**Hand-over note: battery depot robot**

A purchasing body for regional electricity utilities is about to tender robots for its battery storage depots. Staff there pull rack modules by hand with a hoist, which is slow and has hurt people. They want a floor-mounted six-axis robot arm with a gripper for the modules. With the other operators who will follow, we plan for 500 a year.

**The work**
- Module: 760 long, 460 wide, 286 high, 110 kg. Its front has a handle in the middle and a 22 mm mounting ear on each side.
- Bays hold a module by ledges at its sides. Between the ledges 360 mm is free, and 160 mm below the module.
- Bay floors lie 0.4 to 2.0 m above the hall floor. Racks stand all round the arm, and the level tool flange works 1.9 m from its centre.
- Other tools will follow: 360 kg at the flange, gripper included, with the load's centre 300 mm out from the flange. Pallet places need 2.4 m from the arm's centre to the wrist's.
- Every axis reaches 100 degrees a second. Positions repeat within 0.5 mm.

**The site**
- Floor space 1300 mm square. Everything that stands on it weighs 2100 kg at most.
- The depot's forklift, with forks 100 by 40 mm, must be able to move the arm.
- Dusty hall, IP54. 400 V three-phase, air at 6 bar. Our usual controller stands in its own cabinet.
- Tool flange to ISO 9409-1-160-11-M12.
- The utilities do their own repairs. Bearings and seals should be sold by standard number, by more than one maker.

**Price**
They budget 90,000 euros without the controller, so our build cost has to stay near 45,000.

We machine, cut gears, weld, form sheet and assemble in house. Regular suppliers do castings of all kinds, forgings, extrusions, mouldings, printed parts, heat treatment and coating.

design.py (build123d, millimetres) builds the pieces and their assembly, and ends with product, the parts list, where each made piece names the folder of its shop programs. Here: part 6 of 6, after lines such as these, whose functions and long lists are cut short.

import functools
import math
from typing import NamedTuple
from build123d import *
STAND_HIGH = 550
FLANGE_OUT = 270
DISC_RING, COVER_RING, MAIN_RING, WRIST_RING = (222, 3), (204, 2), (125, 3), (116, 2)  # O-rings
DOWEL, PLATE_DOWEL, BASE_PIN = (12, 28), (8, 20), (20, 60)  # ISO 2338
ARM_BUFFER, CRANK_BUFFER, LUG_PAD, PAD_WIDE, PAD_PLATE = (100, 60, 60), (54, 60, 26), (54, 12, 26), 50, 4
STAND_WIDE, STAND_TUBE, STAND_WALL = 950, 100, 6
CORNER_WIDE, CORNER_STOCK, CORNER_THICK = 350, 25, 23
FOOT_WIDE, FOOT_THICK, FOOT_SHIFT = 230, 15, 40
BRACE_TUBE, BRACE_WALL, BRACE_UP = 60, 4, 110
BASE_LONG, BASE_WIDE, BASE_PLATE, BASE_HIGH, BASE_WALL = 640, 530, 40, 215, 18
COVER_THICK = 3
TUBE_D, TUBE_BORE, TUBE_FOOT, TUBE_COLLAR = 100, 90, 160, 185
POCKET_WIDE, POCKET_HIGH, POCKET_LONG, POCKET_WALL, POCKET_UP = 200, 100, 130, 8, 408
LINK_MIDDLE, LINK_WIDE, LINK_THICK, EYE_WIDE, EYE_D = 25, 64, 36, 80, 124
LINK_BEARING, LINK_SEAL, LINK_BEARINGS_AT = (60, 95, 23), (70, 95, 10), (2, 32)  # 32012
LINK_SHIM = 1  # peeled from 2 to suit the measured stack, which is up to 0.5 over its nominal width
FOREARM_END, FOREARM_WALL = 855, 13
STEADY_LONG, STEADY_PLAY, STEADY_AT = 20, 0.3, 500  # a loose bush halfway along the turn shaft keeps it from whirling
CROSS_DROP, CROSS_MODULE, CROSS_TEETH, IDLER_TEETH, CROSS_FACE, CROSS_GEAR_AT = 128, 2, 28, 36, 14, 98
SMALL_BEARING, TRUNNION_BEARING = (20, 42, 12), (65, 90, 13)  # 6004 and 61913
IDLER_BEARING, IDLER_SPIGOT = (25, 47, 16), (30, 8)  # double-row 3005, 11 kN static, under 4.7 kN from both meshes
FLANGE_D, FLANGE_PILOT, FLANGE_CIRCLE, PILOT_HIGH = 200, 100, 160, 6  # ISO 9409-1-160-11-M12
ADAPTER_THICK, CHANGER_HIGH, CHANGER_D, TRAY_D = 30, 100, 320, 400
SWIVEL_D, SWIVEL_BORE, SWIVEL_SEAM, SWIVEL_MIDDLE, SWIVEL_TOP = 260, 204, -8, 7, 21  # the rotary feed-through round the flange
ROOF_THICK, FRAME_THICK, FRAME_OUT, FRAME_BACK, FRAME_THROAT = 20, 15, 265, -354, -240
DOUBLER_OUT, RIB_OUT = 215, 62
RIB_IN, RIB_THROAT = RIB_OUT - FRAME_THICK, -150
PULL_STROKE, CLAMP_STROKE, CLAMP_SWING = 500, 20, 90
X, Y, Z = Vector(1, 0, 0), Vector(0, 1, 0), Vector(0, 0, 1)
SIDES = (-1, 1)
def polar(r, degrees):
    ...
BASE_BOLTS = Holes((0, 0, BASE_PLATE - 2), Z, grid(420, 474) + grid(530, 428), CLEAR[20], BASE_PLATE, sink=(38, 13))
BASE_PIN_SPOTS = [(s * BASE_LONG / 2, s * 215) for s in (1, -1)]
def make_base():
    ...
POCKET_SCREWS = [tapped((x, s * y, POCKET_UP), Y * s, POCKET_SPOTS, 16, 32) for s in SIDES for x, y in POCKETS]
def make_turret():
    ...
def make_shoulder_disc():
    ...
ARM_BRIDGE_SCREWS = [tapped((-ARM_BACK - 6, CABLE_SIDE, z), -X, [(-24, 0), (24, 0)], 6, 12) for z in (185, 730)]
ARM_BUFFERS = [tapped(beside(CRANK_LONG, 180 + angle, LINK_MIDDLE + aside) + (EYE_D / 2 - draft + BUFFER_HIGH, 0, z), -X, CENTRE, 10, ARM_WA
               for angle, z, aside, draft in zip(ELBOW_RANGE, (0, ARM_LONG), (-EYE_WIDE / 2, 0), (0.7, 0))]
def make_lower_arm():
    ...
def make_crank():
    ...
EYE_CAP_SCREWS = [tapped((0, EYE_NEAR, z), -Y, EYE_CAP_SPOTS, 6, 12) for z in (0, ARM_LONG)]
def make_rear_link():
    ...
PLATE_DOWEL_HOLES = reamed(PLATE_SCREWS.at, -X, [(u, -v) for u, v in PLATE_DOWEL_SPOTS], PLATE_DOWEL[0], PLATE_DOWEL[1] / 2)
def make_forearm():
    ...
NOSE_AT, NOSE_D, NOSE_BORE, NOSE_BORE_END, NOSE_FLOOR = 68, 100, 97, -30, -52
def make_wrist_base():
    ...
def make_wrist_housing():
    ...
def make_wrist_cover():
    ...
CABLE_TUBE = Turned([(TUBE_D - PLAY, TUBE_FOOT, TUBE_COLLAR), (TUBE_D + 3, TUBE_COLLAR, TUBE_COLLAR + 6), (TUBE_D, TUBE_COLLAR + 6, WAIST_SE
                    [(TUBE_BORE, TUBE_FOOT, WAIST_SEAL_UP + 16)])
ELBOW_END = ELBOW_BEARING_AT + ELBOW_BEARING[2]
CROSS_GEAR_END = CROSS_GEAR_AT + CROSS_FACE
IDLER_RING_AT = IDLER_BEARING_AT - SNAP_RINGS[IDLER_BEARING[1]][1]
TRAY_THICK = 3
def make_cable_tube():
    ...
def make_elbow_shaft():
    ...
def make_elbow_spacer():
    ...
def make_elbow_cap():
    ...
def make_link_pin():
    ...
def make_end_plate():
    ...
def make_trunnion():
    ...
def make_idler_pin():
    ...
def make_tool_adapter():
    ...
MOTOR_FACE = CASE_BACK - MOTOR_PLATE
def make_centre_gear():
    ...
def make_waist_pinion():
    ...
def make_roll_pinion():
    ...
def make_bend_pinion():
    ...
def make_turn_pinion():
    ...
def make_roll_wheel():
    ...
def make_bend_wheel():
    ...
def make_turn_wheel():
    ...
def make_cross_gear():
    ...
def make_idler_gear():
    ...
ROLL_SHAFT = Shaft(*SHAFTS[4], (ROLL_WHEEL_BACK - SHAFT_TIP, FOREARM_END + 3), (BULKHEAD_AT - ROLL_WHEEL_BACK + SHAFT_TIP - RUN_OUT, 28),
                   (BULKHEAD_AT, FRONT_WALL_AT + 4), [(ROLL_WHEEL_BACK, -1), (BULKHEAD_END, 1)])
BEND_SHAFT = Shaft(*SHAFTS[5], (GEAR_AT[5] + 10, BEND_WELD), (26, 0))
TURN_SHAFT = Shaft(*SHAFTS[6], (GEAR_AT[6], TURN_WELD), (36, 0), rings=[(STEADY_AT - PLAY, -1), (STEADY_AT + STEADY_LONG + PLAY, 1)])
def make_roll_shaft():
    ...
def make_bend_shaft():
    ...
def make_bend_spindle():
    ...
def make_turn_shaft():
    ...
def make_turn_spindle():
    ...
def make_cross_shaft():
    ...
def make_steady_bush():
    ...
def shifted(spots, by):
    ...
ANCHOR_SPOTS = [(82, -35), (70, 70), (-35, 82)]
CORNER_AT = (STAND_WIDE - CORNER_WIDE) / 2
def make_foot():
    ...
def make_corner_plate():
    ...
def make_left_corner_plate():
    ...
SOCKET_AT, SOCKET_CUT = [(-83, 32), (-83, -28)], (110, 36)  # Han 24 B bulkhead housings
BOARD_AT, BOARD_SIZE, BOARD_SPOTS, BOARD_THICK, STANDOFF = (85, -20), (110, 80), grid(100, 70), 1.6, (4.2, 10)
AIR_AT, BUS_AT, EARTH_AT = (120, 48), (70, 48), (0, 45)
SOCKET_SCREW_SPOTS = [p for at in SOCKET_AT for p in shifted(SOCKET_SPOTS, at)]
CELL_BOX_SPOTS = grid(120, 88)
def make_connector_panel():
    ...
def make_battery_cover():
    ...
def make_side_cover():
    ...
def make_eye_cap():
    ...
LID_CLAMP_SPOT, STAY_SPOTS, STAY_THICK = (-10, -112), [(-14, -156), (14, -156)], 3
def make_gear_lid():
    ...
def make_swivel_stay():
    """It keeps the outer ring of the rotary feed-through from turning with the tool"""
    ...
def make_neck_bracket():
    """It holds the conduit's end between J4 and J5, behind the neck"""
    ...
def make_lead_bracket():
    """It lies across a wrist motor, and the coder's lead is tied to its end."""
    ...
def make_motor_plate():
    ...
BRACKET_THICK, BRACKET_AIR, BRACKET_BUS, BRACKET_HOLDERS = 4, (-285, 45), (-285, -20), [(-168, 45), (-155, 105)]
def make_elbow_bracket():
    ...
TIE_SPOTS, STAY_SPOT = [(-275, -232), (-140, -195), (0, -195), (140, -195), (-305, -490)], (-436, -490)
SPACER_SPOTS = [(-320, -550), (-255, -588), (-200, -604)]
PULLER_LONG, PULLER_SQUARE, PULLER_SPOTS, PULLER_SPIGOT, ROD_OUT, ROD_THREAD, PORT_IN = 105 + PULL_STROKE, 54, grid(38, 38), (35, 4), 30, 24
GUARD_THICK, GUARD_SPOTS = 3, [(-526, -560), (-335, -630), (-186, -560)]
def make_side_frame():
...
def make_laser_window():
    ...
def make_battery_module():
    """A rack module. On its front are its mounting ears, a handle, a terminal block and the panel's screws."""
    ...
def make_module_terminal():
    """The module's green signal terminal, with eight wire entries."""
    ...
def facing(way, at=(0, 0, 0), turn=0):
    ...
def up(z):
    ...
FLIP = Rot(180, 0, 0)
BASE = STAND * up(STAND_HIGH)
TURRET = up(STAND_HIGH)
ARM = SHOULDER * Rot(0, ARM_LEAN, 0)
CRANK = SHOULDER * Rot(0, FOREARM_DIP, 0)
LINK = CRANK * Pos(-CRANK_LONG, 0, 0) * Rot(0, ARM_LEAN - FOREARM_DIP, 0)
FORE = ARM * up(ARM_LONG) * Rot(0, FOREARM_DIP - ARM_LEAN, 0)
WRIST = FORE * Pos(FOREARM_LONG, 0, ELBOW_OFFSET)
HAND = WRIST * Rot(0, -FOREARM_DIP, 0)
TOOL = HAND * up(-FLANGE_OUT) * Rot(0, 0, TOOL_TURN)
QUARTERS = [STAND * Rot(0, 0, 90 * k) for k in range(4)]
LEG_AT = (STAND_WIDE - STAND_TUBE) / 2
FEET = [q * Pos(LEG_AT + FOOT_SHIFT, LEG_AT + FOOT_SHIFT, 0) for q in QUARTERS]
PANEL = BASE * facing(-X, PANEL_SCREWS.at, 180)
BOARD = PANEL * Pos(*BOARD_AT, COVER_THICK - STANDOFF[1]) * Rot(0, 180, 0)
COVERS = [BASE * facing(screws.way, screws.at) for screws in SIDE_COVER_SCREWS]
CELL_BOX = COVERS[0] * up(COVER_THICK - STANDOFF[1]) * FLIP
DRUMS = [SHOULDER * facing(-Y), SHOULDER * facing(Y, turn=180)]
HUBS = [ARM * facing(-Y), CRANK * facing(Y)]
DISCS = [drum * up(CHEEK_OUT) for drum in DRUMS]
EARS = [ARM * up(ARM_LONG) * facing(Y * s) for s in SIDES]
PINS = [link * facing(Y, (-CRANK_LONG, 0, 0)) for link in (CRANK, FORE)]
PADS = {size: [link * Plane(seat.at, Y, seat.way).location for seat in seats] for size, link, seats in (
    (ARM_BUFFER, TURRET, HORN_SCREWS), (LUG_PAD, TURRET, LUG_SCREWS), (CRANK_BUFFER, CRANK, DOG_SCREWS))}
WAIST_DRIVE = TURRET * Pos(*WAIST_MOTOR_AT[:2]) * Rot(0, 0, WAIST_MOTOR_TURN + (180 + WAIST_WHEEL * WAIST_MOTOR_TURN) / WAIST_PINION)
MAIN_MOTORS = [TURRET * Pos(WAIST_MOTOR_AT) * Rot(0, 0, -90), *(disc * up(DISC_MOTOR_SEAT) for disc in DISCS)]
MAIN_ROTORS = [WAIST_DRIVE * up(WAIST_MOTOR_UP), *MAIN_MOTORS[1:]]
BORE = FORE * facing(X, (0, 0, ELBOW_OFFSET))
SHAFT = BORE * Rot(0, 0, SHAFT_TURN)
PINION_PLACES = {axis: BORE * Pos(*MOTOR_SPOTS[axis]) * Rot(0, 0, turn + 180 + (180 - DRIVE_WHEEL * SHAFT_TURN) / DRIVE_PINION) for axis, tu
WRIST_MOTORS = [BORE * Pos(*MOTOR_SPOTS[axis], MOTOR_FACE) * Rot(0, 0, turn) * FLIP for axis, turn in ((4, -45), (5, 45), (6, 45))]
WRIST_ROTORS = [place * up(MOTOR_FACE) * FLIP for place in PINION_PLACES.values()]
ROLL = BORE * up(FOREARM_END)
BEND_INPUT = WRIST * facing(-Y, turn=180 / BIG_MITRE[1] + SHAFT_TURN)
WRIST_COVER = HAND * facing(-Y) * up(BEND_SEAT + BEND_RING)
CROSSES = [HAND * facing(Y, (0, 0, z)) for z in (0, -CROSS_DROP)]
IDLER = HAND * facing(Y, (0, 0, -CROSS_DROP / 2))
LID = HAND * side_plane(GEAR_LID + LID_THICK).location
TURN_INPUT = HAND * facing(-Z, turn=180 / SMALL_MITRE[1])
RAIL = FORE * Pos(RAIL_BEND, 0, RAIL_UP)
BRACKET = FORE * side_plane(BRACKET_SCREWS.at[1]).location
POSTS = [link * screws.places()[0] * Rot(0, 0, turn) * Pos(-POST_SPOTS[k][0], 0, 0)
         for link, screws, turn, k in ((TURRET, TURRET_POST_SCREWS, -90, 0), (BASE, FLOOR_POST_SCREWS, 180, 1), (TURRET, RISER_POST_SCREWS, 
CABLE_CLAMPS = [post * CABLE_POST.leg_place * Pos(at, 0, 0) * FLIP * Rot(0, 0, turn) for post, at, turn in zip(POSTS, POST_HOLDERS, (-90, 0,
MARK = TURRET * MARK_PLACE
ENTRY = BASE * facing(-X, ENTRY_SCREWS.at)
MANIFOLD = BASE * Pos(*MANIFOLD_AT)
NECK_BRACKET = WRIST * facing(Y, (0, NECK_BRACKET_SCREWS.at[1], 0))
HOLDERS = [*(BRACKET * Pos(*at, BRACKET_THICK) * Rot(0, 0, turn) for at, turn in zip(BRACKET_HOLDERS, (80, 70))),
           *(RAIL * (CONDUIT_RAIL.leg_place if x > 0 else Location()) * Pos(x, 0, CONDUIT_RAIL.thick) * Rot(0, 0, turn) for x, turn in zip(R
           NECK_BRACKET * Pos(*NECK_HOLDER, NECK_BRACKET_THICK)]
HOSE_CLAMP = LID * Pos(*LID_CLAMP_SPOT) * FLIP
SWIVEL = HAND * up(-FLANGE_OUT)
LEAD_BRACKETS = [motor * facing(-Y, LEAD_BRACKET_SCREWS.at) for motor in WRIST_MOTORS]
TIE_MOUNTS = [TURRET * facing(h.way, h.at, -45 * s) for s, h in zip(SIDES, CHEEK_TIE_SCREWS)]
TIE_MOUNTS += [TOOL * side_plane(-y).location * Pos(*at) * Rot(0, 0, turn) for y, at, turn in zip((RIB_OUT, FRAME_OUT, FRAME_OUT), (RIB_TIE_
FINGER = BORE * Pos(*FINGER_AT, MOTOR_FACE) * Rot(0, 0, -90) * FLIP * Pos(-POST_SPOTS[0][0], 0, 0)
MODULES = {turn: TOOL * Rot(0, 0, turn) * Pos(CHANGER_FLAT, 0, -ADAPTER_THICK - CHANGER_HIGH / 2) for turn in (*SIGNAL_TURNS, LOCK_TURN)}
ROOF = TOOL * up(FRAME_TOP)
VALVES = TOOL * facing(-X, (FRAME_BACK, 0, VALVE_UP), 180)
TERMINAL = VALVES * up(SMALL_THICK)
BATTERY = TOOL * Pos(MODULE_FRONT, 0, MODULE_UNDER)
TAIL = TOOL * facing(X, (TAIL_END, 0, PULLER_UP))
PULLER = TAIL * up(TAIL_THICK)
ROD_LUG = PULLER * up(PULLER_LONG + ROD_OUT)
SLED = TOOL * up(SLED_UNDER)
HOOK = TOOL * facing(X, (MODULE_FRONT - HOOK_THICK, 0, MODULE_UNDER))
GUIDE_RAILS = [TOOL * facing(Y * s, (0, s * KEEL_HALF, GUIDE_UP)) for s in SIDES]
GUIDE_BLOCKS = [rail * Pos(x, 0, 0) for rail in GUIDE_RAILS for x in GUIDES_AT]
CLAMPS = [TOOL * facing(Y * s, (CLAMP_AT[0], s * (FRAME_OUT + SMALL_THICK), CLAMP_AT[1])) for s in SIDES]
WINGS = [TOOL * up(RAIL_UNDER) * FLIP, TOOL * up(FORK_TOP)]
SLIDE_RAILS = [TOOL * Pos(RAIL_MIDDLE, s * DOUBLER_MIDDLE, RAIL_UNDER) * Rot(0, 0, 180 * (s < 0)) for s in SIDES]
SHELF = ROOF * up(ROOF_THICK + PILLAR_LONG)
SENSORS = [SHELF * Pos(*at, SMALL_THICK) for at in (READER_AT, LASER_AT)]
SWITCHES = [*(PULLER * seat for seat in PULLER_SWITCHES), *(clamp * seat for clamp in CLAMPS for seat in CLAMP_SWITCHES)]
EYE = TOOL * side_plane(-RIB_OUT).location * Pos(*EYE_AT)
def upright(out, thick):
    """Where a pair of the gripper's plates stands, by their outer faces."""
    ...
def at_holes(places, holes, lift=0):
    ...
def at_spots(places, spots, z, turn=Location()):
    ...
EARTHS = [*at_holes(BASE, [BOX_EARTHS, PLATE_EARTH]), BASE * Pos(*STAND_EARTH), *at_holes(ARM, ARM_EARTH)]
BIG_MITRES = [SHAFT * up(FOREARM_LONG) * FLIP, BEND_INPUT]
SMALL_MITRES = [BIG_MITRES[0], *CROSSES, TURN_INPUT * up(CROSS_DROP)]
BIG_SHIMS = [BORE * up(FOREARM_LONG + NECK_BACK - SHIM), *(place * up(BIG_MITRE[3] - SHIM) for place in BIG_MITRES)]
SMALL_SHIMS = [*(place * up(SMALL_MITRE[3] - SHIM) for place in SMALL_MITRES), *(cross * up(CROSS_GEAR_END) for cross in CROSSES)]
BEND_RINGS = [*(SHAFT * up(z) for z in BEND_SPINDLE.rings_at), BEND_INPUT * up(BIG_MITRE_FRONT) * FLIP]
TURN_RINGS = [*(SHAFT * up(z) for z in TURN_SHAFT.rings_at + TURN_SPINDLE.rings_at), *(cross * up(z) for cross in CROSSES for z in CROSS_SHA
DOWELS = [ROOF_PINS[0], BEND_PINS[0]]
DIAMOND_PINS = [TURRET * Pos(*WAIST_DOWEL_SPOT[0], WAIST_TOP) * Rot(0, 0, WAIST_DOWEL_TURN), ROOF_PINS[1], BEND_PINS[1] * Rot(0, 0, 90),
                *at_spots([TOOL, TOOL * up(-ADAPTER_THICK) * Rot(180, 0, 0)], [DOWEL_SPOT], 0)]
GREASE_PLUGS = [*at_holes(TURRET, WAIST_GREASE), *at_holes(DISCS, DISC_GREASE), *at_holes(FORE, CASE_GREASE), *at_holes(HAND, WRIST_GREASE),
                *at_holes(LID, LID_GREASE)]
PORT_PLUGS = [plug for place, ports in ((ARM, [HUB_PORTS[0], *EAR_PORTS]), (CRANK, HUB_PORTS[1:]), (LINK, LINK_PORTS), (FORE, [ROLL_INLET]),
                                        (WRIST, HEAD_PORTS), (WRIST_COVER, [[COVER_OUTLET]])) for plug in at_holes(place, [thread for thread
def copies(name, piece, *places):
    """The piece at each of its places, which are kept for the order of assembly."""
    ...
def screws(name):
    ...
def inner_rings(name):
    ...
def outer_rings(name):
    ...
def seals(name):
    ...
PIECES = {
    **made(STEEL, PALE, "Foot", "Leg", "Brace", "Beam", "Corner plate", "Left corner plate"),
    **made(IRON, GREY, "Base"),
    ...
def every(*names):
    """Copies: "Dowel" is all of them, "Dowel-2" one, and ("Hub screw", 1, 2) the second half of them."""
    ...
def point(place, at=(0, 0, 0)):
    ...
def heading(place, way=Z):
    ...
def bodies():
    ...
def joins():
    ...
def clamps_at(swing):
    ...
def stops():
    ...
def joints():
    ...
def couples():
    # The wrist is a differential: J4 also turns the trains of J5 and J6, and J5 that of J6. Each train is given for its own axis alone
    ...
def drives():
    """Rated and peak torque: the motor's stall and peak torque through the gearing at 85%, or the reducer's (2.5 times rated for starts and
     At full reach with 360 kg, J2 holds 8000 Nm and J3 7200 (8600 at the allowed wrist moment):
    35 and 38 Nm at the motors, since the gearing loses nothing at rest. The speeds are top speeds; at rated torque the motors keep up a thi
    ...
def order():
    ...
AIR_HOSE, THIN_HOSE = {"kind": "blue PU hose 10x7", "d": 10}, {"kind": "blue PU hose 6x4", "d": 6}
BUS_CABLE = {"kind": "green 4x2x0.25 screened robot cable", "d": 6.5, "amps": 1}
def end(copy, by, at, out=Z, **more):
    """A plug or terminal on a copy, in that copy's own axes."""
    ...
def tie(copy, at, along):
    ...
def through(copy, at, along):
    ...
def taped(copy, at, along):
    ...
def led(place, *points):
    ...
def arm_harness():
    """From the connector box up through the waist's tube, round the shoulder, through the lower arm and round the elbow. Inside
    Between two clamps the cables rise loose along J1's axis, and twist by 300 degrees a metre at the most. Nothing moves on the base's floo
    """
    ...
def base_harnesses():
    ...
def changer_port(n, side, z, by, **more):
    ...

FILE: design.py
def dress_pack():
    """Air and bus from the elbow to the feed-through at J6. They are held on every link of the wrist, so that each axis has a loop of its own for its whole range.

    The corrugated conduit winds round the neck with J4. From its end they go on in a braid, whose bow turns about J5's axis
    """
    holds = {f"holder {n}": through(copy, (0, 0, HOLDER_UP), X) for n, copy in enumerate(every("Conduit holder"), 1)}
    conduit = ["holder 1", 62, "holder 2", 585, *led(FORE, (-80, -205, 215), (20, -125, 290), (140, -30, 335)), "holder 3", 286, "holder 4", 234, "holder 5", 174, "holder 6",
               1800, *led(WRIST, (-240, 90, 310), (-200, 280, 270), (-270, 450, 90), (-325, 210, 0)), "holder 7"]
    braid = ["holder 7", 600, *led(HAND, (-10, 230, 20), (-15, 300, -55), (-100, 200, -120)), "lid"]
    air, bus = (end("Swivel stator-1", by, (*at, SWIVEL_TOP)) for by, at in zip(("fitting", "M12 8"), SWIVEL_INLETS))
    return {"name": "Dress pack", "holds": {**holds, "lid": through("Hose clamp-1", HOSES_AT, X)},
            "ends": {"air in": end("Air union-2", "fitting", (0, 0, UNION_OUT)), "bus in": end("Bus socket-2", "M12 8", (0, 0, UNION_OUT), exit=heading(FORE, -Z)),
                     "air out": air, "bus out": bus},
            "runs": [["air in", 455, *led(FORE, (-335, -280, 10), (-330, -270, -80), (-220, -250, -70)), "holder 1"],
                     ["bus in", 390, *led(FORE, (-275, -250, -130), (-195, -250, -130)), "holder 1"], {"via": conduit, "cover": "conduit 31"}, {"via": braid, "cover": "braid"},
                     ["lid", 165, *led(HAND, (38, 143, -150)), "air out"], ["lid", 125, *led(HAND, (40, 134, -148)), "bus out"]],
            "cables": [{**AIR_HOSE, "from": "air in", "to": "air out"}, {**BUS_CABLE, "from": "bus in", "to": "bus out"}]}


def tray_harness():
    """From the feed-through round the tray's rim to the tool changer."""
    holds = {f"rim {n}": tie("Hose tray-1", (*polar(TRAY_D / 2 - 7, turn), TRAY_THICK + 9), Vector(*polar(1, turn - 90))) for n, turn in enumerate(TRAY_TIES, 1)}
    air, bus = (end("Swivel rotor-1", by, (*polar(SWIVEL_D / 2, turn), SWIVEL_SEAM - 9), Vector(*polar(1, turn))) for by, turn in zip(("fitting", "M12 8"), SWIVEL_OUTLETS))
    bus["exit"] = heading(TOOL, Vector(*polar(1, SWIVEL_OUTLETS[1] - 90)))
    return {"name": "Tray hoses", "holds": holds,
            "ends": {"air in": air, "bus in": bus, "air out": changer_port(1, 18, 22, "fitting"), "bus out": changer_port(1, -22, 22, "M12 8")},
            "runs": [["air in", 170, *led(TOOL, (*polar(185, -32), -17)), "rim 1"], ["bus in", 190, *led(TOOL, (*polar(192, -30), -17)), "rim 1"], ["rim 1", 136, "rim 2", 136, "rim 3"],
                     ["rim 3", 240, *led(TOOL, (*polar(238, -175), -32)), "air out"], ["rim 3", 335, *led(TOOL, (-250, -20, -25), (-290, 50, -50)), "bus out"]],
            "cables": [{**AIR_HOSE, "from": "air in", "to": "air out"}, {**BUS_CABLE, "kind": "black 4x2x0.25 screened cable", "from": "bus in", "to": "bus out"}]}


def gripper_harnesses():
    """Ready-made leads and hoses: changer to valve terminal, sensors to changer, valves to cylinders."""
    hose = THIN_HOSE
    sensor_cable = lambda colour: {"kind": f"{colour} 4x0.25 sensor cable", "d": 5, "amps": 0.2}
    valve = lambda k, z, way: end("Valve terminal-1", "fitting", (VALVES_AT[k], MANIFOLD_UNDER - 3, z), -Y, exit=heading(TERMINAL, way))
    side_port = lambda z, by, **more: end("Changer module-1", by, (18, -48, z), -Y, **more)
    throttle = lambda n: end(f"Flow control-{n}", "fitting", (0, 0, THROTTLE_LONG))
    tail_port = lambda k: end("Tail plate-1", "fitting", tuple(TAIL_PORTS.places()[k].position))
    barrel_port = lambda s, z: end("Puller barrel-1", "fitting", (0, s * (PULLER_SQUARE / 2 + 3), z), Y * s, exit=heading(TOOL, X * s))
    leads = {"Valve air": (AIR_HOSE, side_port(-32, "fitting"), end("Bus node-1", "fitting", (-96, NODE_TOP, 30), Y), 475, [(-200, 165, -135), (-340, 165, -190), (-395, 115, -270)]),
             "Valve bus": (BUS_CABLE, side_port(-13, "M12 8", exit=heading(MODULES[SIGNAL_TURNS[0]], X)), end("Bus node-1", "M12 8", (-70, NODE_TOP, 44), Y), 385, [(-330, 125, -190)]),
             "Reader lead": (sensor_cable("black"), changer_port(2, -22, -22, "M12 4", exit=heading(MODULES[SIGNAL_TURNS[1]], -Y)),
                             end("Reader back-1", "mould", READER_SOCKET, X), 245, [(130, -185, -60)]),
             "Laser lead": (sensor_cable("green"), changer_port(2, 18, -22, "M8 4"), end("Laser sensor-1", "M8 4", LASER_SOCKET, Y), 325, [(255, -90, -70), (200, -135, 20)]),
             "Puller out": (hose, end("Valve terminal-1", "fitting", (VALVES_AT[0], MANIFOLD_UNDER + 10, VALVE_HIGH + 4)), throttle(1), 245, [(-490, 0, -410), (-560, 0, -400)]),
             "Puller back": (hose, valve(0, 16, -X), throttle(2), 305, [(-430, 28, -445), (-490, 22, -410), (-560, 18, -400)]),
             "Puller rear port": (hose, tail_port(0), barrel_port(1, PORT_IN), 205, [(-490, 0, -535), (-490, 0, -572)])}
    for n, (s, k, longs) in enumerate(((-1, 7, (250, 440)), (1, 4, (530, 720))), 1):
        ports = {"open": end(f"Clamp barrel-{n}", "fitting", (CLAMP_ENDS[0], 16 * s, 28), -X),
                 "shut": end(f"Clamp barrel-{n}", "fitting", (CLAMP_ENDS[1] - 14, 19 * s, CLAMP_SQUARE + 3), exit=heading(TOOL, -X))}
        for (name, port), long, z, out in zip(ports.items(), longs, (16, 34), (285, 315)):
            leads[f"Clamp {n} {name}"] = (hose, valve(k, z, X * -s), port, long, [(-365 - z, 230 * s, -445), (-345, out * s, -440)])
    back = {"name": "Puller front port", "after": "Valve screw-1", "ends": {"a": tail_port(1), "b": barrel_port(-1, PULLER_LONG - PORT_IN)}, "cables": [{**hose, "from": "a", "to": "b"}],
            "holds": {"tape": taped("Puller barrel-1", (0, -PULLER_SQUARE / 2 - 3, 270), Z)},
            "runs": [["a", 325, *led(TOOL, (-480, 34, -570), (-420, 35, -635)), "tape", 322, *led(TOOL, (-100, 0, -650)), "b"]]}
    return [{"name": name, "after": "Valve screw-1", "ends": {"a": a, "b": b}, "runs": [["a", long, *led(TOOL, *way), "b"]], "cables": [{**cable, "from": "a", "to": "b"}]}
            for name, (cable, a, b, long, way) in leads.items()] + [back]


def sensor_harnesses():
    """Each sensor's own lead, tied on its way to an input of the valve terminal."""
    cores = [[net, pin, pin, colour, 0.02] for net, pin, colour in (("+24V", "1", "brown"), ("0V", "3", "blue"), ("IN", "4", "black"))]  # M8 after IEC 61076-2-104

    def harness(name, first, sensors, holds, runs):
        inputs = [end("Valve terminal-1", "M8 3", at, Y, keyed="numbered sleeves") for at in INPUTS_AT[first:first + len(sensors)]]
        return {"name": name, "holds": holds, "runs": runs, "ends": {f"{side} {n}": e for side, row in (("sensor", sensors), ("input", inputs)) for n, e in enumerate(row, 1)},
                "cables": [{"kind": "black 3x0.14 sensor cable", "d": 3.5, "from": f"sensor {k + 1}", "to": f"input {k + 1}", "cores": cores} for k in range(len(sensors))]}

    def switches(k):
        return [end(copy, "mould", (-SWITCH_LONG / 2, 0, 2.2), -X) for copy in every(("Cylinder switch", k, 3))]

    clamps = [harness(f"Clamp {n} switches", first, switches(n), {"tape": taped(f"Clamp barrel-{n}", (35, 0, CLAMP_SQUARE + 3), -X)},
                      [[f"sensor {k + 1}", 50 + CLAMP_STROKE * k, "tape", long, *led(TOOL, (-300, 328 * s, -400), (-372, 274 * s, -335), (-380, 190 * s, -282)), f"input {k + 1}"]
                       for k, long in enumerate(longs)])
              for n, s, first, longs in ((1, -1, 5, (435, 415)), (2, 1, 0, (585, 610)))]
    on_barrel = {name: taped("Puller barrel-1", (-PULLER_SQUARE / 2 - 2, 19, z), -Z) for name, z in (("middle", 400), ("back", 190))}
    behind = [(-435, -28, -470), (-428, -55, -320)]
    puller = harness("Puller switches", 2, switches(0), on_barrel, [["sensor 1", 430, *led(TOOL, (-552, -32, -565), *behind), "input 1"],
                                                                   ["sensor 2", 146, "middle", 212, "back", 380, *led(TOOL, *behind), "input 2"]])
    mounts = {f"tie {n}": tie(f"Tie mount-{n + 2}", (0, -7, TIE_MOUNT_HIGH + 2), X) for n in (1, 2, 3)}
    module = harness("Module sensor lead", 7, [end("Module sensor-1", "mould", (-21, -4, 8), -X)], mounts,
                     [["sensor 1", 238, "tie 1", 486, "tie 2",
                       160, *led(TOOL, (-305, -282, -585)), "tie 3", 300, *led(TOOL, (-368, -268, -440), (-385, -240, -320)), "input 1"]])
    pressure = harness("Pressure switch lead", 4, [end("Pressure switch-1", "mould", (0, 0, 36))], {}, [["sensor 1", 205, *led(TOOL, (-400, -30, -272)), "input 1"]])
    return [*clamps, puller, module, pressure]


if __name__ == "__main__":
    assembly = Compound(children=[
        *copies("Foot", make_foot(), *FEET),  # Foot
        *copies("Leg", make_leg(), *(q * Pos(LEG_AT, LEG_AT, FOOT_THICK + LEG_LONG / 2) for q in QUARTERS)),  # Leg
        *copies("Brace", make_brace(), *(q * facing(Y, (LEG_AT, 0, BRACE_UP + BRACE_TUBE / 2)) for q in QUARTERS)),  # Brace
        *copies("Beam", make_beam(), *(q * facing(Y, (LEG_AT, 0, STAND_HIGH - CORNER_THICK - STAND_TUBE / 2)) for q in QUARTERS)),  # Beam
        *copies("Corner plate", make_corner_plate(), *(q * Pos(CORNER_AT, CORNER_AT, STAND_HIGH - CORNER_THICK) for q in QUARTERS[::2])),  # Corner plate
        *copies("Left corner plate", make_left_corner_plate(), *(q * Pos(CORNER_AT, -CORNER_AT, STAND_HIGH - CORNER_THICK) for q in QUARTERS[::2])),  # Left corner plate
        *copies("Base pin", make_dowel(*BASE_PIN), *at_spots(BASE, BASE_PIN_SPOTS, BASE_PLATE - BASE_PIN[1])),  # Base pin
        *copies("Anchor", make_anchor(), *at_spots(FEET, ANCHOR_SPOTS, FOOT_THICK)),  # Anchor
        *copies("Base", make_base(), BASE),  # Base
        *copies("Washer", make_washer(), *at_holes(BASE, BASE_BOLTS)),  # Washer
        *copies("Connector panel", make_connector_panel(), PANEL),  # Connector panel
        *copies("Panel socket", make_panel_socket(), *at_spots(PANEL, SOCKET_AT, COVER_THICK)),  # Panel socket
        *copies("Coder board", make_coder_board(), BOARD),  # Coder board
        *copies("Standoff", make_standoff(), *at_spots(PANEL, shifted(BOARD_SPOTS, BOARD_AT), COVER_THICK, FLIP), *at_spots(COVERS[0], CELL_BOX_SPOTS, COVER_THICK, FLIP)),  # Standoff
        *copies("Cable entry", make_cable_entry(), ENTRY),  # Cable entry
        *copies("Socket nut", make_lock_nut(4, 3.2, 5), *at_spots(PANEL, SOCKET_SCREW_SPOTS, 0, FLIP)),  # Socket nut
        *copies("Lock nut", make_lock_nut(6, 5.2, 7), *at_spots(PANEL, [EARTH_AT], COVER_THICK)),  # Lock nut
        *copies("Toothed washer", make_toothed_washer(), *EARTHS, *at_spots(PANEL, [EARTH_AT], 0, FLIP)),  # Toothed washer
        *copies("Air manifold", make_air_manifold(), MANIFOLD),  # Air manifold
        *copies("Battery cover", make_battery_cover(), COVERS[0]),  # Battery cover
        *copies("Side cover", make_side_cover(), COVERS[1]),  # Side cover
        *copies("Cell box", make_cell_box(), CELL_BOX),  # Cell box
        *copies("Cell lid", make_cell_lid(), CELL_BOX),  # Cell lid
        *copies("Cell", make_cell(), *(CELL_BOX * Pos(CELL_PITCH * (k - 1.5), 0, 20) for k in range(4))),  # Cell
        *copies("Waist case", make_waist_case(), BASE),  # Waist case
        *copies("Waist carrier", make_waist_carrier(), TURRET),  # Waist carrier
        *copies("Waist input", make_waist_input(), TURRET),  # Waist input
        *copies("Cable tube", make_cable_tube(), TURRET),  # Cable tube
        *copies("Tube guard", make_tube_guard(), TURRET * up(TUBE_FOOT) * FLIP, TURRET * up(CABLE_TUBE.inside[0][2])),  # Tube guard
        *copies("Centre gear", make_centre_gear(), TURRET),  # Centre gear
        *copies("Waist pinion", make_waist_pinion(), WAIST_DRIVE),  # Waist pinion
        *copies("Turret", make_turret(), TURRET),  # Turret
        *copies("Cable post", make_cable_post(), POSTS[0]),  # Cable post
        *copies("Floor post", make_floor_post(), POSTS[1]),  # Floor post
        *copies("Riser post", make_riser_post(), POSTS[2]),  # Riser post
        *copies("Cable clamp", make_conduit_holder(), *CABLE_CLAMPS),  # Cable clamp
        *copies("Buffer", make_buffer(), *at_holes(ARM, ARM_BUFFERS)),  # Buffer
        *copies("Arm buffer", make_pad(*ARM_BUFFER), *PADS[ARM_BUFFER]),  # Arm buffer
        *copies("Lug pad", make_pad(*LUG_PAD), *PADS[LUG_PAD]),  # Lug pad
        *copies("Crank buffer", make_pad(*CRANK_BUFFER), *PADS[CRANK_BUFFER]),  # Crank buffer
        *copies("Zero mark", make_zero_mark(), MARK),  # Zero mark
        *copies("Tie mount", make_tie_mount(), *TIE_MOUNTS),  # Tie mount
        *copies("Fork pocket", make_fork_pocket(), *(TURRET * Plane(Vector(h.at) + h.way * POCKET_WIDE / 2, h.way, X).location for h in POCKET_SCREWS)),  # Fork pocket
        *copies("Main motor", make_motor_frame(MAIN_MOTOR), *MAIN_MOTORS),  # Main motor
        *copies("Main stator", make_motor_stator(MAIN_MOTOR), *MAIN_MOTORS),  # Main stator
        *copies("Main brake", make_motor_brake(MAIN_MOTOR), *MAIN_MOTORS),  # Main brake
        *copies("Main coder", make_motor_coder(MAIN_MOTOR), *MAIN_MOTORS),  # Main coder
        *copies("Main rotor", make_motor_rotor(MAIN_MOTOR), *MAIN_ROTORS),  # Main rotor
        *copies("Main motor ring", make_o_ring(*MAIN_RING), *(place * FLIP for place in MAIN_MOTORS)),  # Main motor ring
        *copies("Shoulder case", make_shoulder_case(), *HUBS),  # Shoulder case
        *copies("Shoulder carrier", make_shoulder_carrier(), *DRUMS),  # Shoulder carrier
        *copies("Shoulder input", make_shoulder_input(), *DRUMS),  # Shoulder input
        *copies("Shoulder disc", make_shoulder_disc(), *DISCS),  # Shoulder disc
        *copies("Disc ring", make_o_ring(*DISC_RING), *DISCS),  # Disc ring
        *copies("Lower arm", make_lower_arm(), ARM),  # Lower arm
        *copies("Cable bridge", make_cable_bridge(), *(ARM * facing(-X, holes.at) for holes in ARM_BRIDGE_SCREWS)),  # Cable bridge
        *copies("Crank", make_crank(), CRANK),  # Crank
        *copies("Rear link", make_rear_link(), LINK),  # Rear link
        *copies("Link pin", make_link_pin(), *PINS),  # Link pin
        *copies("Link shim", make_shim(59, 45, LINK_SHIM), *(pin * up(LINK_BEARINGS_AT[0]) for pin in PINS)),  # Link shim
        *copies("End plate", make_end_plate(), *PINS),  # End plate
        *copies("Eye cap", make_eye_cap(), *(LINK * facing(-Y, holes.at) for holes in EYE_CAP_SCREWS)),  # Eye cap
        *copies("Elbow shaft", make_elbow_shaft(), EARS[0]),  # Elbow shaft
        *copies("Elbow spacer", make_elbow_spacer(), EARS[1]),  # Elbow spacer
        *copies("Elbow shim", make_shim(109, 98), *(ear * up(ELBOW_END) for ear in EARS)),  # Elbow shim
        *copies("Elbow cap", make_elbow_cap(), *EARS),  # Elbow cap
        *copies("Forearm", make_forearm(), FORE),  # Forearm
        *copies("Motor plate", make_motor_plate(), BORE * up(MOTOR_FACE)),  # Motor plate
        *copies("Plate dowel", make_dowel(*PLATE_DOWEL), *at_holes(FORE, PLATE_DOWEL_HOLES, -PLATE_DOWEL_HOLES.deep)),  # Plate dowel
        *copies("Wrist motor", make_motor_frame(WRIST_MOTOR, LEAD_BRACKET_SCREWS), *WRIST_MOTORS),  # Wrist motor
        *copies("Wrist stator", make_motor_stator(WRIST_MOTOR), *WRIST_MOTORS),  # Wrist stator
        *copies("Wrist brake", make_motor_brake(WRIST_MOTOR), *WRIST_MOTORS),  # Wrist brake
        *copies("Wrist coder", make_motor_coder(WRIST_MOTOR), *WRIST_MOTORS),  # Wrist coder
        *copies("Wrist rotor", make_motor_rotor(WRIST_MOTOR), *WRIST_ROTORS),  # Wrist rotor
        *copies("Wrist motor ring", make_o_ring(*WRIST_RING), *(place * FLIP for place in WRIST_MOTORS)),  # Wrist motor ring
        *copies("Roll pinion", make_roll_pinion(), PINION_PLACES[4]),  # Roll pinion
        *copies("Bend pinion", make_bend_pinion(), PINION_PLACES[5]),  # Bend pinion
        *copies("Turn pinion", make_turn_pinion(), PINION_PLACES[6]),  # Turn pinion
        *copies("Roll wheel", make_roll_wheel(), SHAFT),  # Roll wheel
        *copies("Bend wheel", make_bend_wheel(), SHAFT),  # Bend wheel
        *copies("Turn wheel", make_turn_wheel(), SHAFT),  # Turn wheel
        *copies("Roll shaft", make_roll_shaft(), SHAFT),  # Roll shaft
        *copies("Bend shaft", make_bend_shaft(), SHAFT),  # Bend shaft
        *copies("Bend spindle", make_bend_spindle(), SHAFT),  # Bend spindle
        *copies("Turn shaft", make_turn_shaft(), SHAFT),  # Turn shaft
        *copies("Turn spindle", make_turn_spindle(), SHAFT),  # Turn spindle
        *copies("Roll snap ring", make_snap_ring(ROLL_SHAFT.d), *(SHAFT * up(z) for z in ROLL_SHAFT.rings_at)),  # Roll snap ring
        *copies("Bend snap ring", make_snap_ring(BEND_SHAFT.d), *BEND_RINGS),  # Bend snap ring
        *copies("Turn snap ring", make_snap_ring(TURN_SHAFT.d), *TURN_RINGS),  # Turn snap ring
        *copies("Bore snap ring", make_snap_ring(SMALL_BEARING[1]), BIG_MITRES[0] * up(BORE_RING_AT)),  # Bore snap ring
        *copies("Steady bush", make_steady_bush(), BORE * up(STEADY_AT)),  # Steady bush
        *copies("Roll case", make_roll_case(), ROLL),  # Roll case
        *copies("Roll carrier", make_roll_carrier(), ROLL),  # Roll carrier
        *copies("Roll input", make_roll_input(), SHAFT * up(FOREARM_END)),  # Roll input
        *copies("Wrist base", make_wrist_base(), WRIST),  # Wrist base
        *copies("Nose cap", make_nose_cap(), WRIST * facing(X, (NOSE_AT - 10, 0, 0))),  # Nose cap
        *copies("Large mitre gear", make_large_mitre_gear(), *BIG_MITRES),  # Large mitre gear
        *copies("Small mitre gear", make_small_mitre_gear(), *SMALL_MITRES),  # Small mitre gear
        *copies("Large mitre shim", make_shim(41, BEND_SHAFT.d), *BIG_SHIMS),  # Large mitre shim
        *copies("Small mitre shim", make_shim(26, TURN_SHAFT.d), *SMALL_SHIMS),  # Small mitre shim
        *copies("Bend case", make_bend_case(), HAND * facing(-Y)),  # Bend case
        *copies("Bend carrier", make_bend_carrier(), WRIST * facing(-Y)),  # Bend carrier
        *copies("Bend input", make_bend_input(), BEND_INPUT),  # Bend input
        *copies("Wrist housing", make_wrist_housing(), HAND),  # Wrist housing
        *copies("Wrist cover", make_wrist_cover(), WRIST_COVER),  # Wrist cover
        *copies("Cover ring", make_o_ring(*COVER_RING), WRIST_COVER),  # Cover ring
        *copies("Trunnion", make_trunnion(), *CROSSES),  # Trunnion
        *copies("Cross shaft", make_cross_shaft(), *CROSSES),  # Cross shaft
        *copies("Cross gear", make_cross_gear(), *CROSSES),  # Cross gear
        *copies("Idler pin", make_idler_pin(), IDLER),  # Idler pin
        *copies("Idler gear", make_idler_gear(), IDLER * Rot(0, 0, 180 / IDLER_TEETH)),  # Idler gear
        *copies("Idler snap ring", make_snap_ring(IDLER_BEARING[0]), IDLER * up(CROSS_GEAR_END)),  # Idler snap ring
        *copies("Idler bore ring", make_snap_ring(IDLER_BEARING[1]), IDLER * up(IDLER_RING_AT)),  # Idler bore ring
        *copies("Gear lid", make_gear_lid(), LID),  # Gear lid
        *copies("Turn case", make_turn_case(), HAND * facing(-Z)),  # Turn case
        *copies("Tool flange", make_tool_flange(), TOOL * up(FLANGE_OUT) * facing(-Z)),  # Tool flange
        *copies("Turn input", make_turn_input(), TURN_INPUT),  # Turn input
        *copies("Grease plug", make_grease_plug(), *GREASE_PLUGS),  # Grease plug
        *copies("Port plug", make_port_plug(), *PORT_PLUGS),  # Port plug
        *copies("Elbow bracket", make_elbow_bracket(), BRACKET),  # Elbow bracket
        *copies("Union nut", make_union_nut(), *at_spots(PANEL, [AIR_AT, BUS_AT], 0, FLIP), *at_spots(BRACKET, [BRACKET_AIR, BRACKET_BUS], 0, FLIP)),  # Union nut
        *copies("Air union", make_bulkhead(), *at_spots(PANEL, [AIR_AT], COVER_THICK), *at_spots(BRACKET, [BRACKET_AIR], BRACKET_THICK)),  # Air union
        *copies("Bus socket", make_bulkhead(), *at_spots(PANEL, [BUS_AT], COVER_THICK), *at_spots(BRACKET, [BRACKET_BUS], BRACKET_THICK)),  # Bus socket
        *copies("Cable finger", make_cable_finger(), FINGER),  # Cable finger
        *copies("Conduit rail", make_conduit_rail(), RAIL),  # Conduit rail
        *copies("Neck bracket", make_neck_bracket(), NECK_BRACKET),  # Neck bracket
        *copies("Lead bracket", make_lead_bracket(), *LEAD_BRACKETS),  # Lead bracket
        *copies("Hose clamp", make_hose_clamp(), HOSE_CLAMP),  # Hose clamp
        *copies("Swivel stay", make_swivel_stay(), LID * up(-STAY_THICK)),  # Swivel stay
        *copies("Swivel stator", make_swivel_stator(), SWIVEL),  # Swivel stator
        *copies("Swivel rotor", make_swivel_rotor(), TOOL),  # Swivel rotor
        *copies("Conduit holder", make_conduit_holder(), *HOLDERS),  # Conduit holder
        *copies("Dowel", make_dowel(*DOWEL), *(place * up(-DOWEL[1] / 2) for place in DOWELS)),  # Dowel
        *copies("Diamond pin", make_diamond_pin(), *(place * up(-DOWEL[1] / 2) for place in DIAMOND_PINS)),  # Diamond pin
        *copies("Tool adapter", make_tool_adapter(), TOOL),  # Tool adapter
        *copies("Hose tray", make_hose_tray(), TOOL * up(-ADAPTER_THICK)),  # Hose tray
        *copies("Tool changer", make_tool_changer(), TOOL),  # Tool changer
        *copies("Changer module", make_changer_module(), *(MODULES[turn] for turn in SIGNAL_TURNS)),  # Changer module
        *copies("Lock valve", make_lock_valve(), MODULES[LOCK_TURN]),  # Lock valve
        *copies("Roof plate", make_roof_plate(), ROOF),  # Roof plate
        *copies("Side frame", make_side_frame(), *upright(FRAME_OUT, FRAME_THICK)),  # Side frame
        *copies("Doubler", make_doubler(), *upright(DOUBLER_OUT, FRAME_THICK)),  # Doubler

        *copies("Rib", make_rib(), *upright(RIB_OUT, FRAME_THICK)),  # Rib
        *copies("Tail guard", make_tail_guard(), *upright(RIB_IN, GUARD_THICK)),  # Tail guard
        *copies("Tine liner", make_tine_liner(), *upright(RIB_IN, LINER_THICK)),  # Tine liner
        *copies("Tie bar", make_tie_bar(), *(TOOL * facing(Y * s, (u, s * RIB_OUT, z)) for s in SIDES for u, z in TIE_SPOTS)),  # Tie bar
        *copies("Stay bar", make_stay_bar(), *(TOOL * facing(Y * s, (STAY_SPOT[0], s * RIB_OUT, STAY_SPOT[1])) for s in SIDES)),  # Stay bar
        *copies("Frame spacer", make_frame_spacer(), *(TOOL * facing(Y * s, (u, s * DOUBLER_OUT, z)) for s in SIDES for u, z in SPACER_SPOTS)),  # Frame spacer
        *copies("Wing", make_wing(), *WINGS),  # Wing
        *copies("Slide rail", make_slide_rail(), *SLIDE_RAILS),  # Slide rail
        *copies("Slide rail washer", make_slide_rail_washer(), *at_holes(SLIDE_RAILS, SLIDE_RAIL_HOLES)),  # Slide rail washer
        *copies("Valve plate", make_valve_plate(), VALVES),  # Valve plate
        *copies("Valve terminal", make_valve_terminal(), TERMINAL),  # Valve terminal
        *copies("Bus node", make_bus_node(), TERMINAL),  # Bus node
        *copies("Valve", make_valve(), *(TERMINAL * Pos(x, 0) for x in VALVES_AT)),  # Valve
        *copies("Valve plug", make_valve_plug(), *(TERMINAL * Pos(x, 0) for x in VALVES_AT)),  # Valve plug
        *copies("Valve silencer", make_valve_silencer(), *(TERMINAL * Pos(x, -22, VALVE_HIGH) for x in VALVES_AT)),  # Valve silencer
        *copies("Flow control", make_flow_control(), *(place * Rot(0, 0, -90) for place in at_holes(TAIL, THROTTLE_THREADS))),  # Flow control
        *copies("Tail plate", make_tail_plate(), TAIL),  # Tail plate
        *copies("Tail stud", make_tail_stud(), *at_holes(TAIL, TAIL_STUD_THREAD)),  # Tail stud
        *copies("Puller barrel", make_puller_barrel(), PULLER),  # Puller barrel
        *copies("Puller rod", make_puller_rod(), PULLER),  # Puller rod
        *copies("Rod lug", make_rod_lug(), ROD_LUG),  # Rod lug
        *copies("Rod nut", make_rod_nut(), ROD_LUG * up(LUG_THICK)),  # Rod nut
        *copies("Sled", make_sled(), SLED),  # Sled
        *copies("Keel", make_keel(), SLED),  # Keel
        *copies("Guide rail", make_guide_rail(), *GUIDE_RAILS),  # Guide rail
        *copies("Guide block", make_guide_block(), *GUIDE_BLOCKS),  # Guide block
        *copies("Hook", make_hook(), HOOK),  # Hook
        *copies("Clamp plate", make_clamp_plate(), *upright(FRAME_OUT + SMALL_THICK, SMALL_THICK)),  # Clamp plate
        *copies("Clamp barrel", make_clamp_barrel(), *CLAMPS),  # Clamp barrel
        *copies("Clamp arm", make_clamp_arm(), *CLAMPS),  # Clamp arm
        *copies("Pillar", make_pillar(), *at_spots(ROOF, PILLAR_SPOTS, ROOF_THICK)),  # Pillar
        *copies("Sensor shelf", make_sensor_shelf(), SHELF),  # Sensor shelf
        *copies("Code reader", make_code_reader(), SENSORS[0]),  # Code reader
        *copies("Reader lamp", make_reader_lamp(), *(SENSORS[0] * facing(-X, at) for at in READER_LAMPS)),  # Reader lamp
        *copies("Reader back", make_reader_back(), SENSORS[0]),  # Reader back
        *copies("Laser mount", make_laser_mount(), SENSORS[1]),  # Laser mount
        *copies("Laser sensor", make_laser_sensor(), SENSORS[1]),  # Laser sensor
        *copies("Laser window", make_laser_window(), SENSORS[1]),  # Laser window
        *copies("Cylinder switch", make_cylinder_switch(), *SWITCHES),  # Cylinder switch
        *copies("Pressure switch", make_pressure_switch(), *at_holes(TERMINAL, PRESSURE_PORT)),  # Pressure switch
        *copies("Module sensor", make_module_sensor(), EYE),  # Module sensor
        *copies("Battery module", make_battery_module(), BATTERY),  # Battery module
        *copies("Module terminal", make_module_terminal(), BATTERY),  # Module terminal
        *inner_rings("Prop"),  # Prop inner ring
        *outer_rings("Prop"),  # Prop outer ring
        *inner_rings("Elbow"),  # Elbow inner ring
        *outer_rings("Elbow"),  # Elbow outer ring
        *inner_rings("Link"),  # Link inner ring
        *outer_rings("Link"),  # Link outer ring
        *inner_rings("Bulkhead"),  # Bulkhead inner ring
        *outer_rings("Bulkhead"),  # Bulkhead outer ring
        *inner_rings("Wheel"),  # Wheel inner ring
        *outer_rings("Wheel"),  # Wheel outer ring
        *inner_rings("Plate"),  # Plate inner ring
        *outer_rings("Plate"),  # Plate outer ring
        *inner_rings("Neck"),  # Neck inner ring
        *outer_rings("Neck"),  # Neck outer ring
        *inner_rings("Trunnion"),  # Trunnion inner ring
        *outer_rings("Trunnion"),  # Trunnion outer ring
        *inner_rings("Small"),  # Small inner ring
        *outer_rings("Small"),  # Small outer ring
        *inner_rings("Idler"),  # Idler inner ring
        *outer_rings("Idler"),  # Idler outer ring
        *seals("Waist seal"),  # Waist seal
        *seals("Elbow seal"),  # Elbow seal
        *seals("Link seal"),  # Link seal
        *seals("Bulkhead seal"),  # Bulkhead seal
        *screws("Base bolt"),  # Base bolt
        *screws("Frame bolt"),  # Frame bolt
        *screws("Rib bolt"),  # Rib bolt
        *screws("Stay bolt"),  # Stay bolt
        *screws("Spacer bolt"),  # Spacer bolt
        *screws("Liner bolt"),  # Liner bolt
        *screws("Waist case screw"),  # Waist case screw
        *screws("Centre gear screw"),  # Centre gear screw
        *screws("Turret screw"),  # Turret screw
        *screws("Main motor screw"),  # Main motor screw
        *screws("Waist pinion bolt"),  # Waist pinion bolt
        *screws("Input bolt"),  # Input bolt
        *screws("Pinion bolt"),  # Pinion bolt
        *screws("Buffer screw"),  # Buffer screw
        *screws("Mark screw"),  # Mark screw
        *screws("Pocket screw"),  # Pocket screw
        *screws("Hub screw"),  # Hub screw
        *screws("Disc screw"),  # Disc screw
        *screws("Carrier screw"),  # Carrier screw
        *screws("Elbow cap screw"),  # Elbow cap screw
        *screws("Pin screw"),  # Pin screw
        *screws("End plate screw"),  # End plate screw
        *screws("Eye cap screw"),  # Eye cap screw
        *screws("Motor plate screw"),  # Motor plate screw
        *screws("Wrist motor screw"),  # Wrist motor screw
        *screws("Roll case screw"),  # Roll case screw
        *screws("Neck screw"),  # Neck screw
        *screws("Bend carrier screw"),  # Bend carrier screw
        *screws("Bend case screw"),  # Bend case screw
        *screws("Cover screw"),  # Cover screw
        *screws("Trunnion screw"),  # Trunnion screw
        *screws("Idler screw"),  # Idler screw
        *screws("Lid screw"),  # Lid screw
        *screws("Turn case screw"),  # Turn case screw
        *screws("Panel screw"),  # Panel screw
        *screws("Side cover screw"),  # Side cover screw
        *screws("Socket screw"),  # Socket screw
        *screws("Earth screw"),  # Earth screw
        *screws("Bond screw"),  # Bond screw
        *screws("Manifold screw"),  # Manifold screw
        *screws("Board screw"),  # Board screw
        *screws("Cell box screw"),  # Cell box screw
        *screws("Entry screw"),  # Entry screw
        *screws("Post screw"),  # Post screw
        *screws("Cable clamp screw"),  # Cable clamp screw
        *screws("Finger screw"),  # Finger screw
        *screws("Tie mount screw"),  # Tie mount screw
        *screws("Bridge screw"),  # Bridge screw
        *screws("Bracket screw"),  # Bracket screw
        *screws("Rail screw"),  # Rail screw
        *screws("Holder screw"),  # Holder screw
        *screws("Neck holder screw"),  # Neck holder screw
        *screws("Neck bracket screw"),  # Neck bracket screw
        *screws("Hose clamp screw"),  # Hose clamp screw
        *screws("Swivel stay screw"),  # Swivel stay screw
        *screws("Lead bracket screw"),  # Lead bracket screw
        *screws("Guard screw"),  # Guard screw
        *screws("Tray screw"),  # Tray screw
        *screws("Changer screw"),  # Changer screw
        *screws("Hanger screw"),  # Hanger screw
        *screws("Roof screw"),  # Roof screw
        *screws("Slide rail screw"),  # Slide rail screw
        *screws("Wing screw"),  # Wing screw
        *screws("Back screw"),  # Back screw
        *screws("Tail screw"),  # Tail screw
        *screws("Valve screw"),  # Valve screw
        *screws("Puller screw"),  # Puller screw
        *screws("Sled screw"),  # Sled screw
        *screws("Lug screw"),  # Lug screw
        *screws("Hook screw"),  # Hook screw
        *screws("Guide rail screw"),  # Guide rail screw
        *screws("Guide block screw"),  # Guide block screw
        *screws("Clamp plate screw"),  # Clamp plate screw
        *screws("Clamp screw"),  # Clamp screw
        *screws("Pillar screw"),  # Pillar screw
        *screws("Shelf screw"),  # Shelf screw
        *screws("Sensor screw"),  # Sensor screw
        *screws("Module sensor screw"),  # Module sensor screw
    ])

    product = {
        "name": "Six-axis 360 kg robot with battery gripper",
        "yearly": 500,
        "pieces": PIECES,
        "bodies": bodies(),
        "joins": joins(),
        "joints": joints(),
        "loops": [{"between": ["rear link", "forearm"], "at": point(PINS[1], (0, 0, LINK_MIDDLE)), "axis": [0, 1, 0]}],
        "couples": couples(),
        "stops": stops(),
        "drives": drives(),
        "tools": [{"on": "Tool flange-1", "at": point(TOOL), "payload_kg": 360}],  # gripper and module are part of it, not added to it
        "harnesses": [arm_harness(), *base_harnesses(), dress_pack(), tray_harness(), *gripper_harnesses(), *sensor_harnesses()],
        "order": order(),
        "show": [
            {"move": {"J1": -50, "J2": 20, "elbow": 28, "J5": -8, "J6": 65}, "seconds": 1.4},
            {"move": clamps_at(CLAMP_SWING), "seconds": 0.4},
            {"move": {"puller": PULL_STROKE}, "seconds": 2},
            {"move": {"puller": 0}, "seconds": 2},
            {"move": clamps_at(0), "seconds": 0.4},
            {"move": {"J1": 60, "J2": -12, "elbow": 23, "J4": 25, "J5": -22, "J6": -120}, "seconds": 1.8},
            {"move": dict.fromkeys(("J1", "J2", "elbow", "J4", "J5", "J6"), 0), "seconds": 1.4}],
        "stands": False,
        "mounted": every("Foot", "Anchor"),
        "spec": {"grams": 1000 * (1540 + 220 + 90), "volts": 400, "ip": 54, "mates": [["Tool flange-1", f"PCD {FLANGE_CIRCLE}"]]},
    }
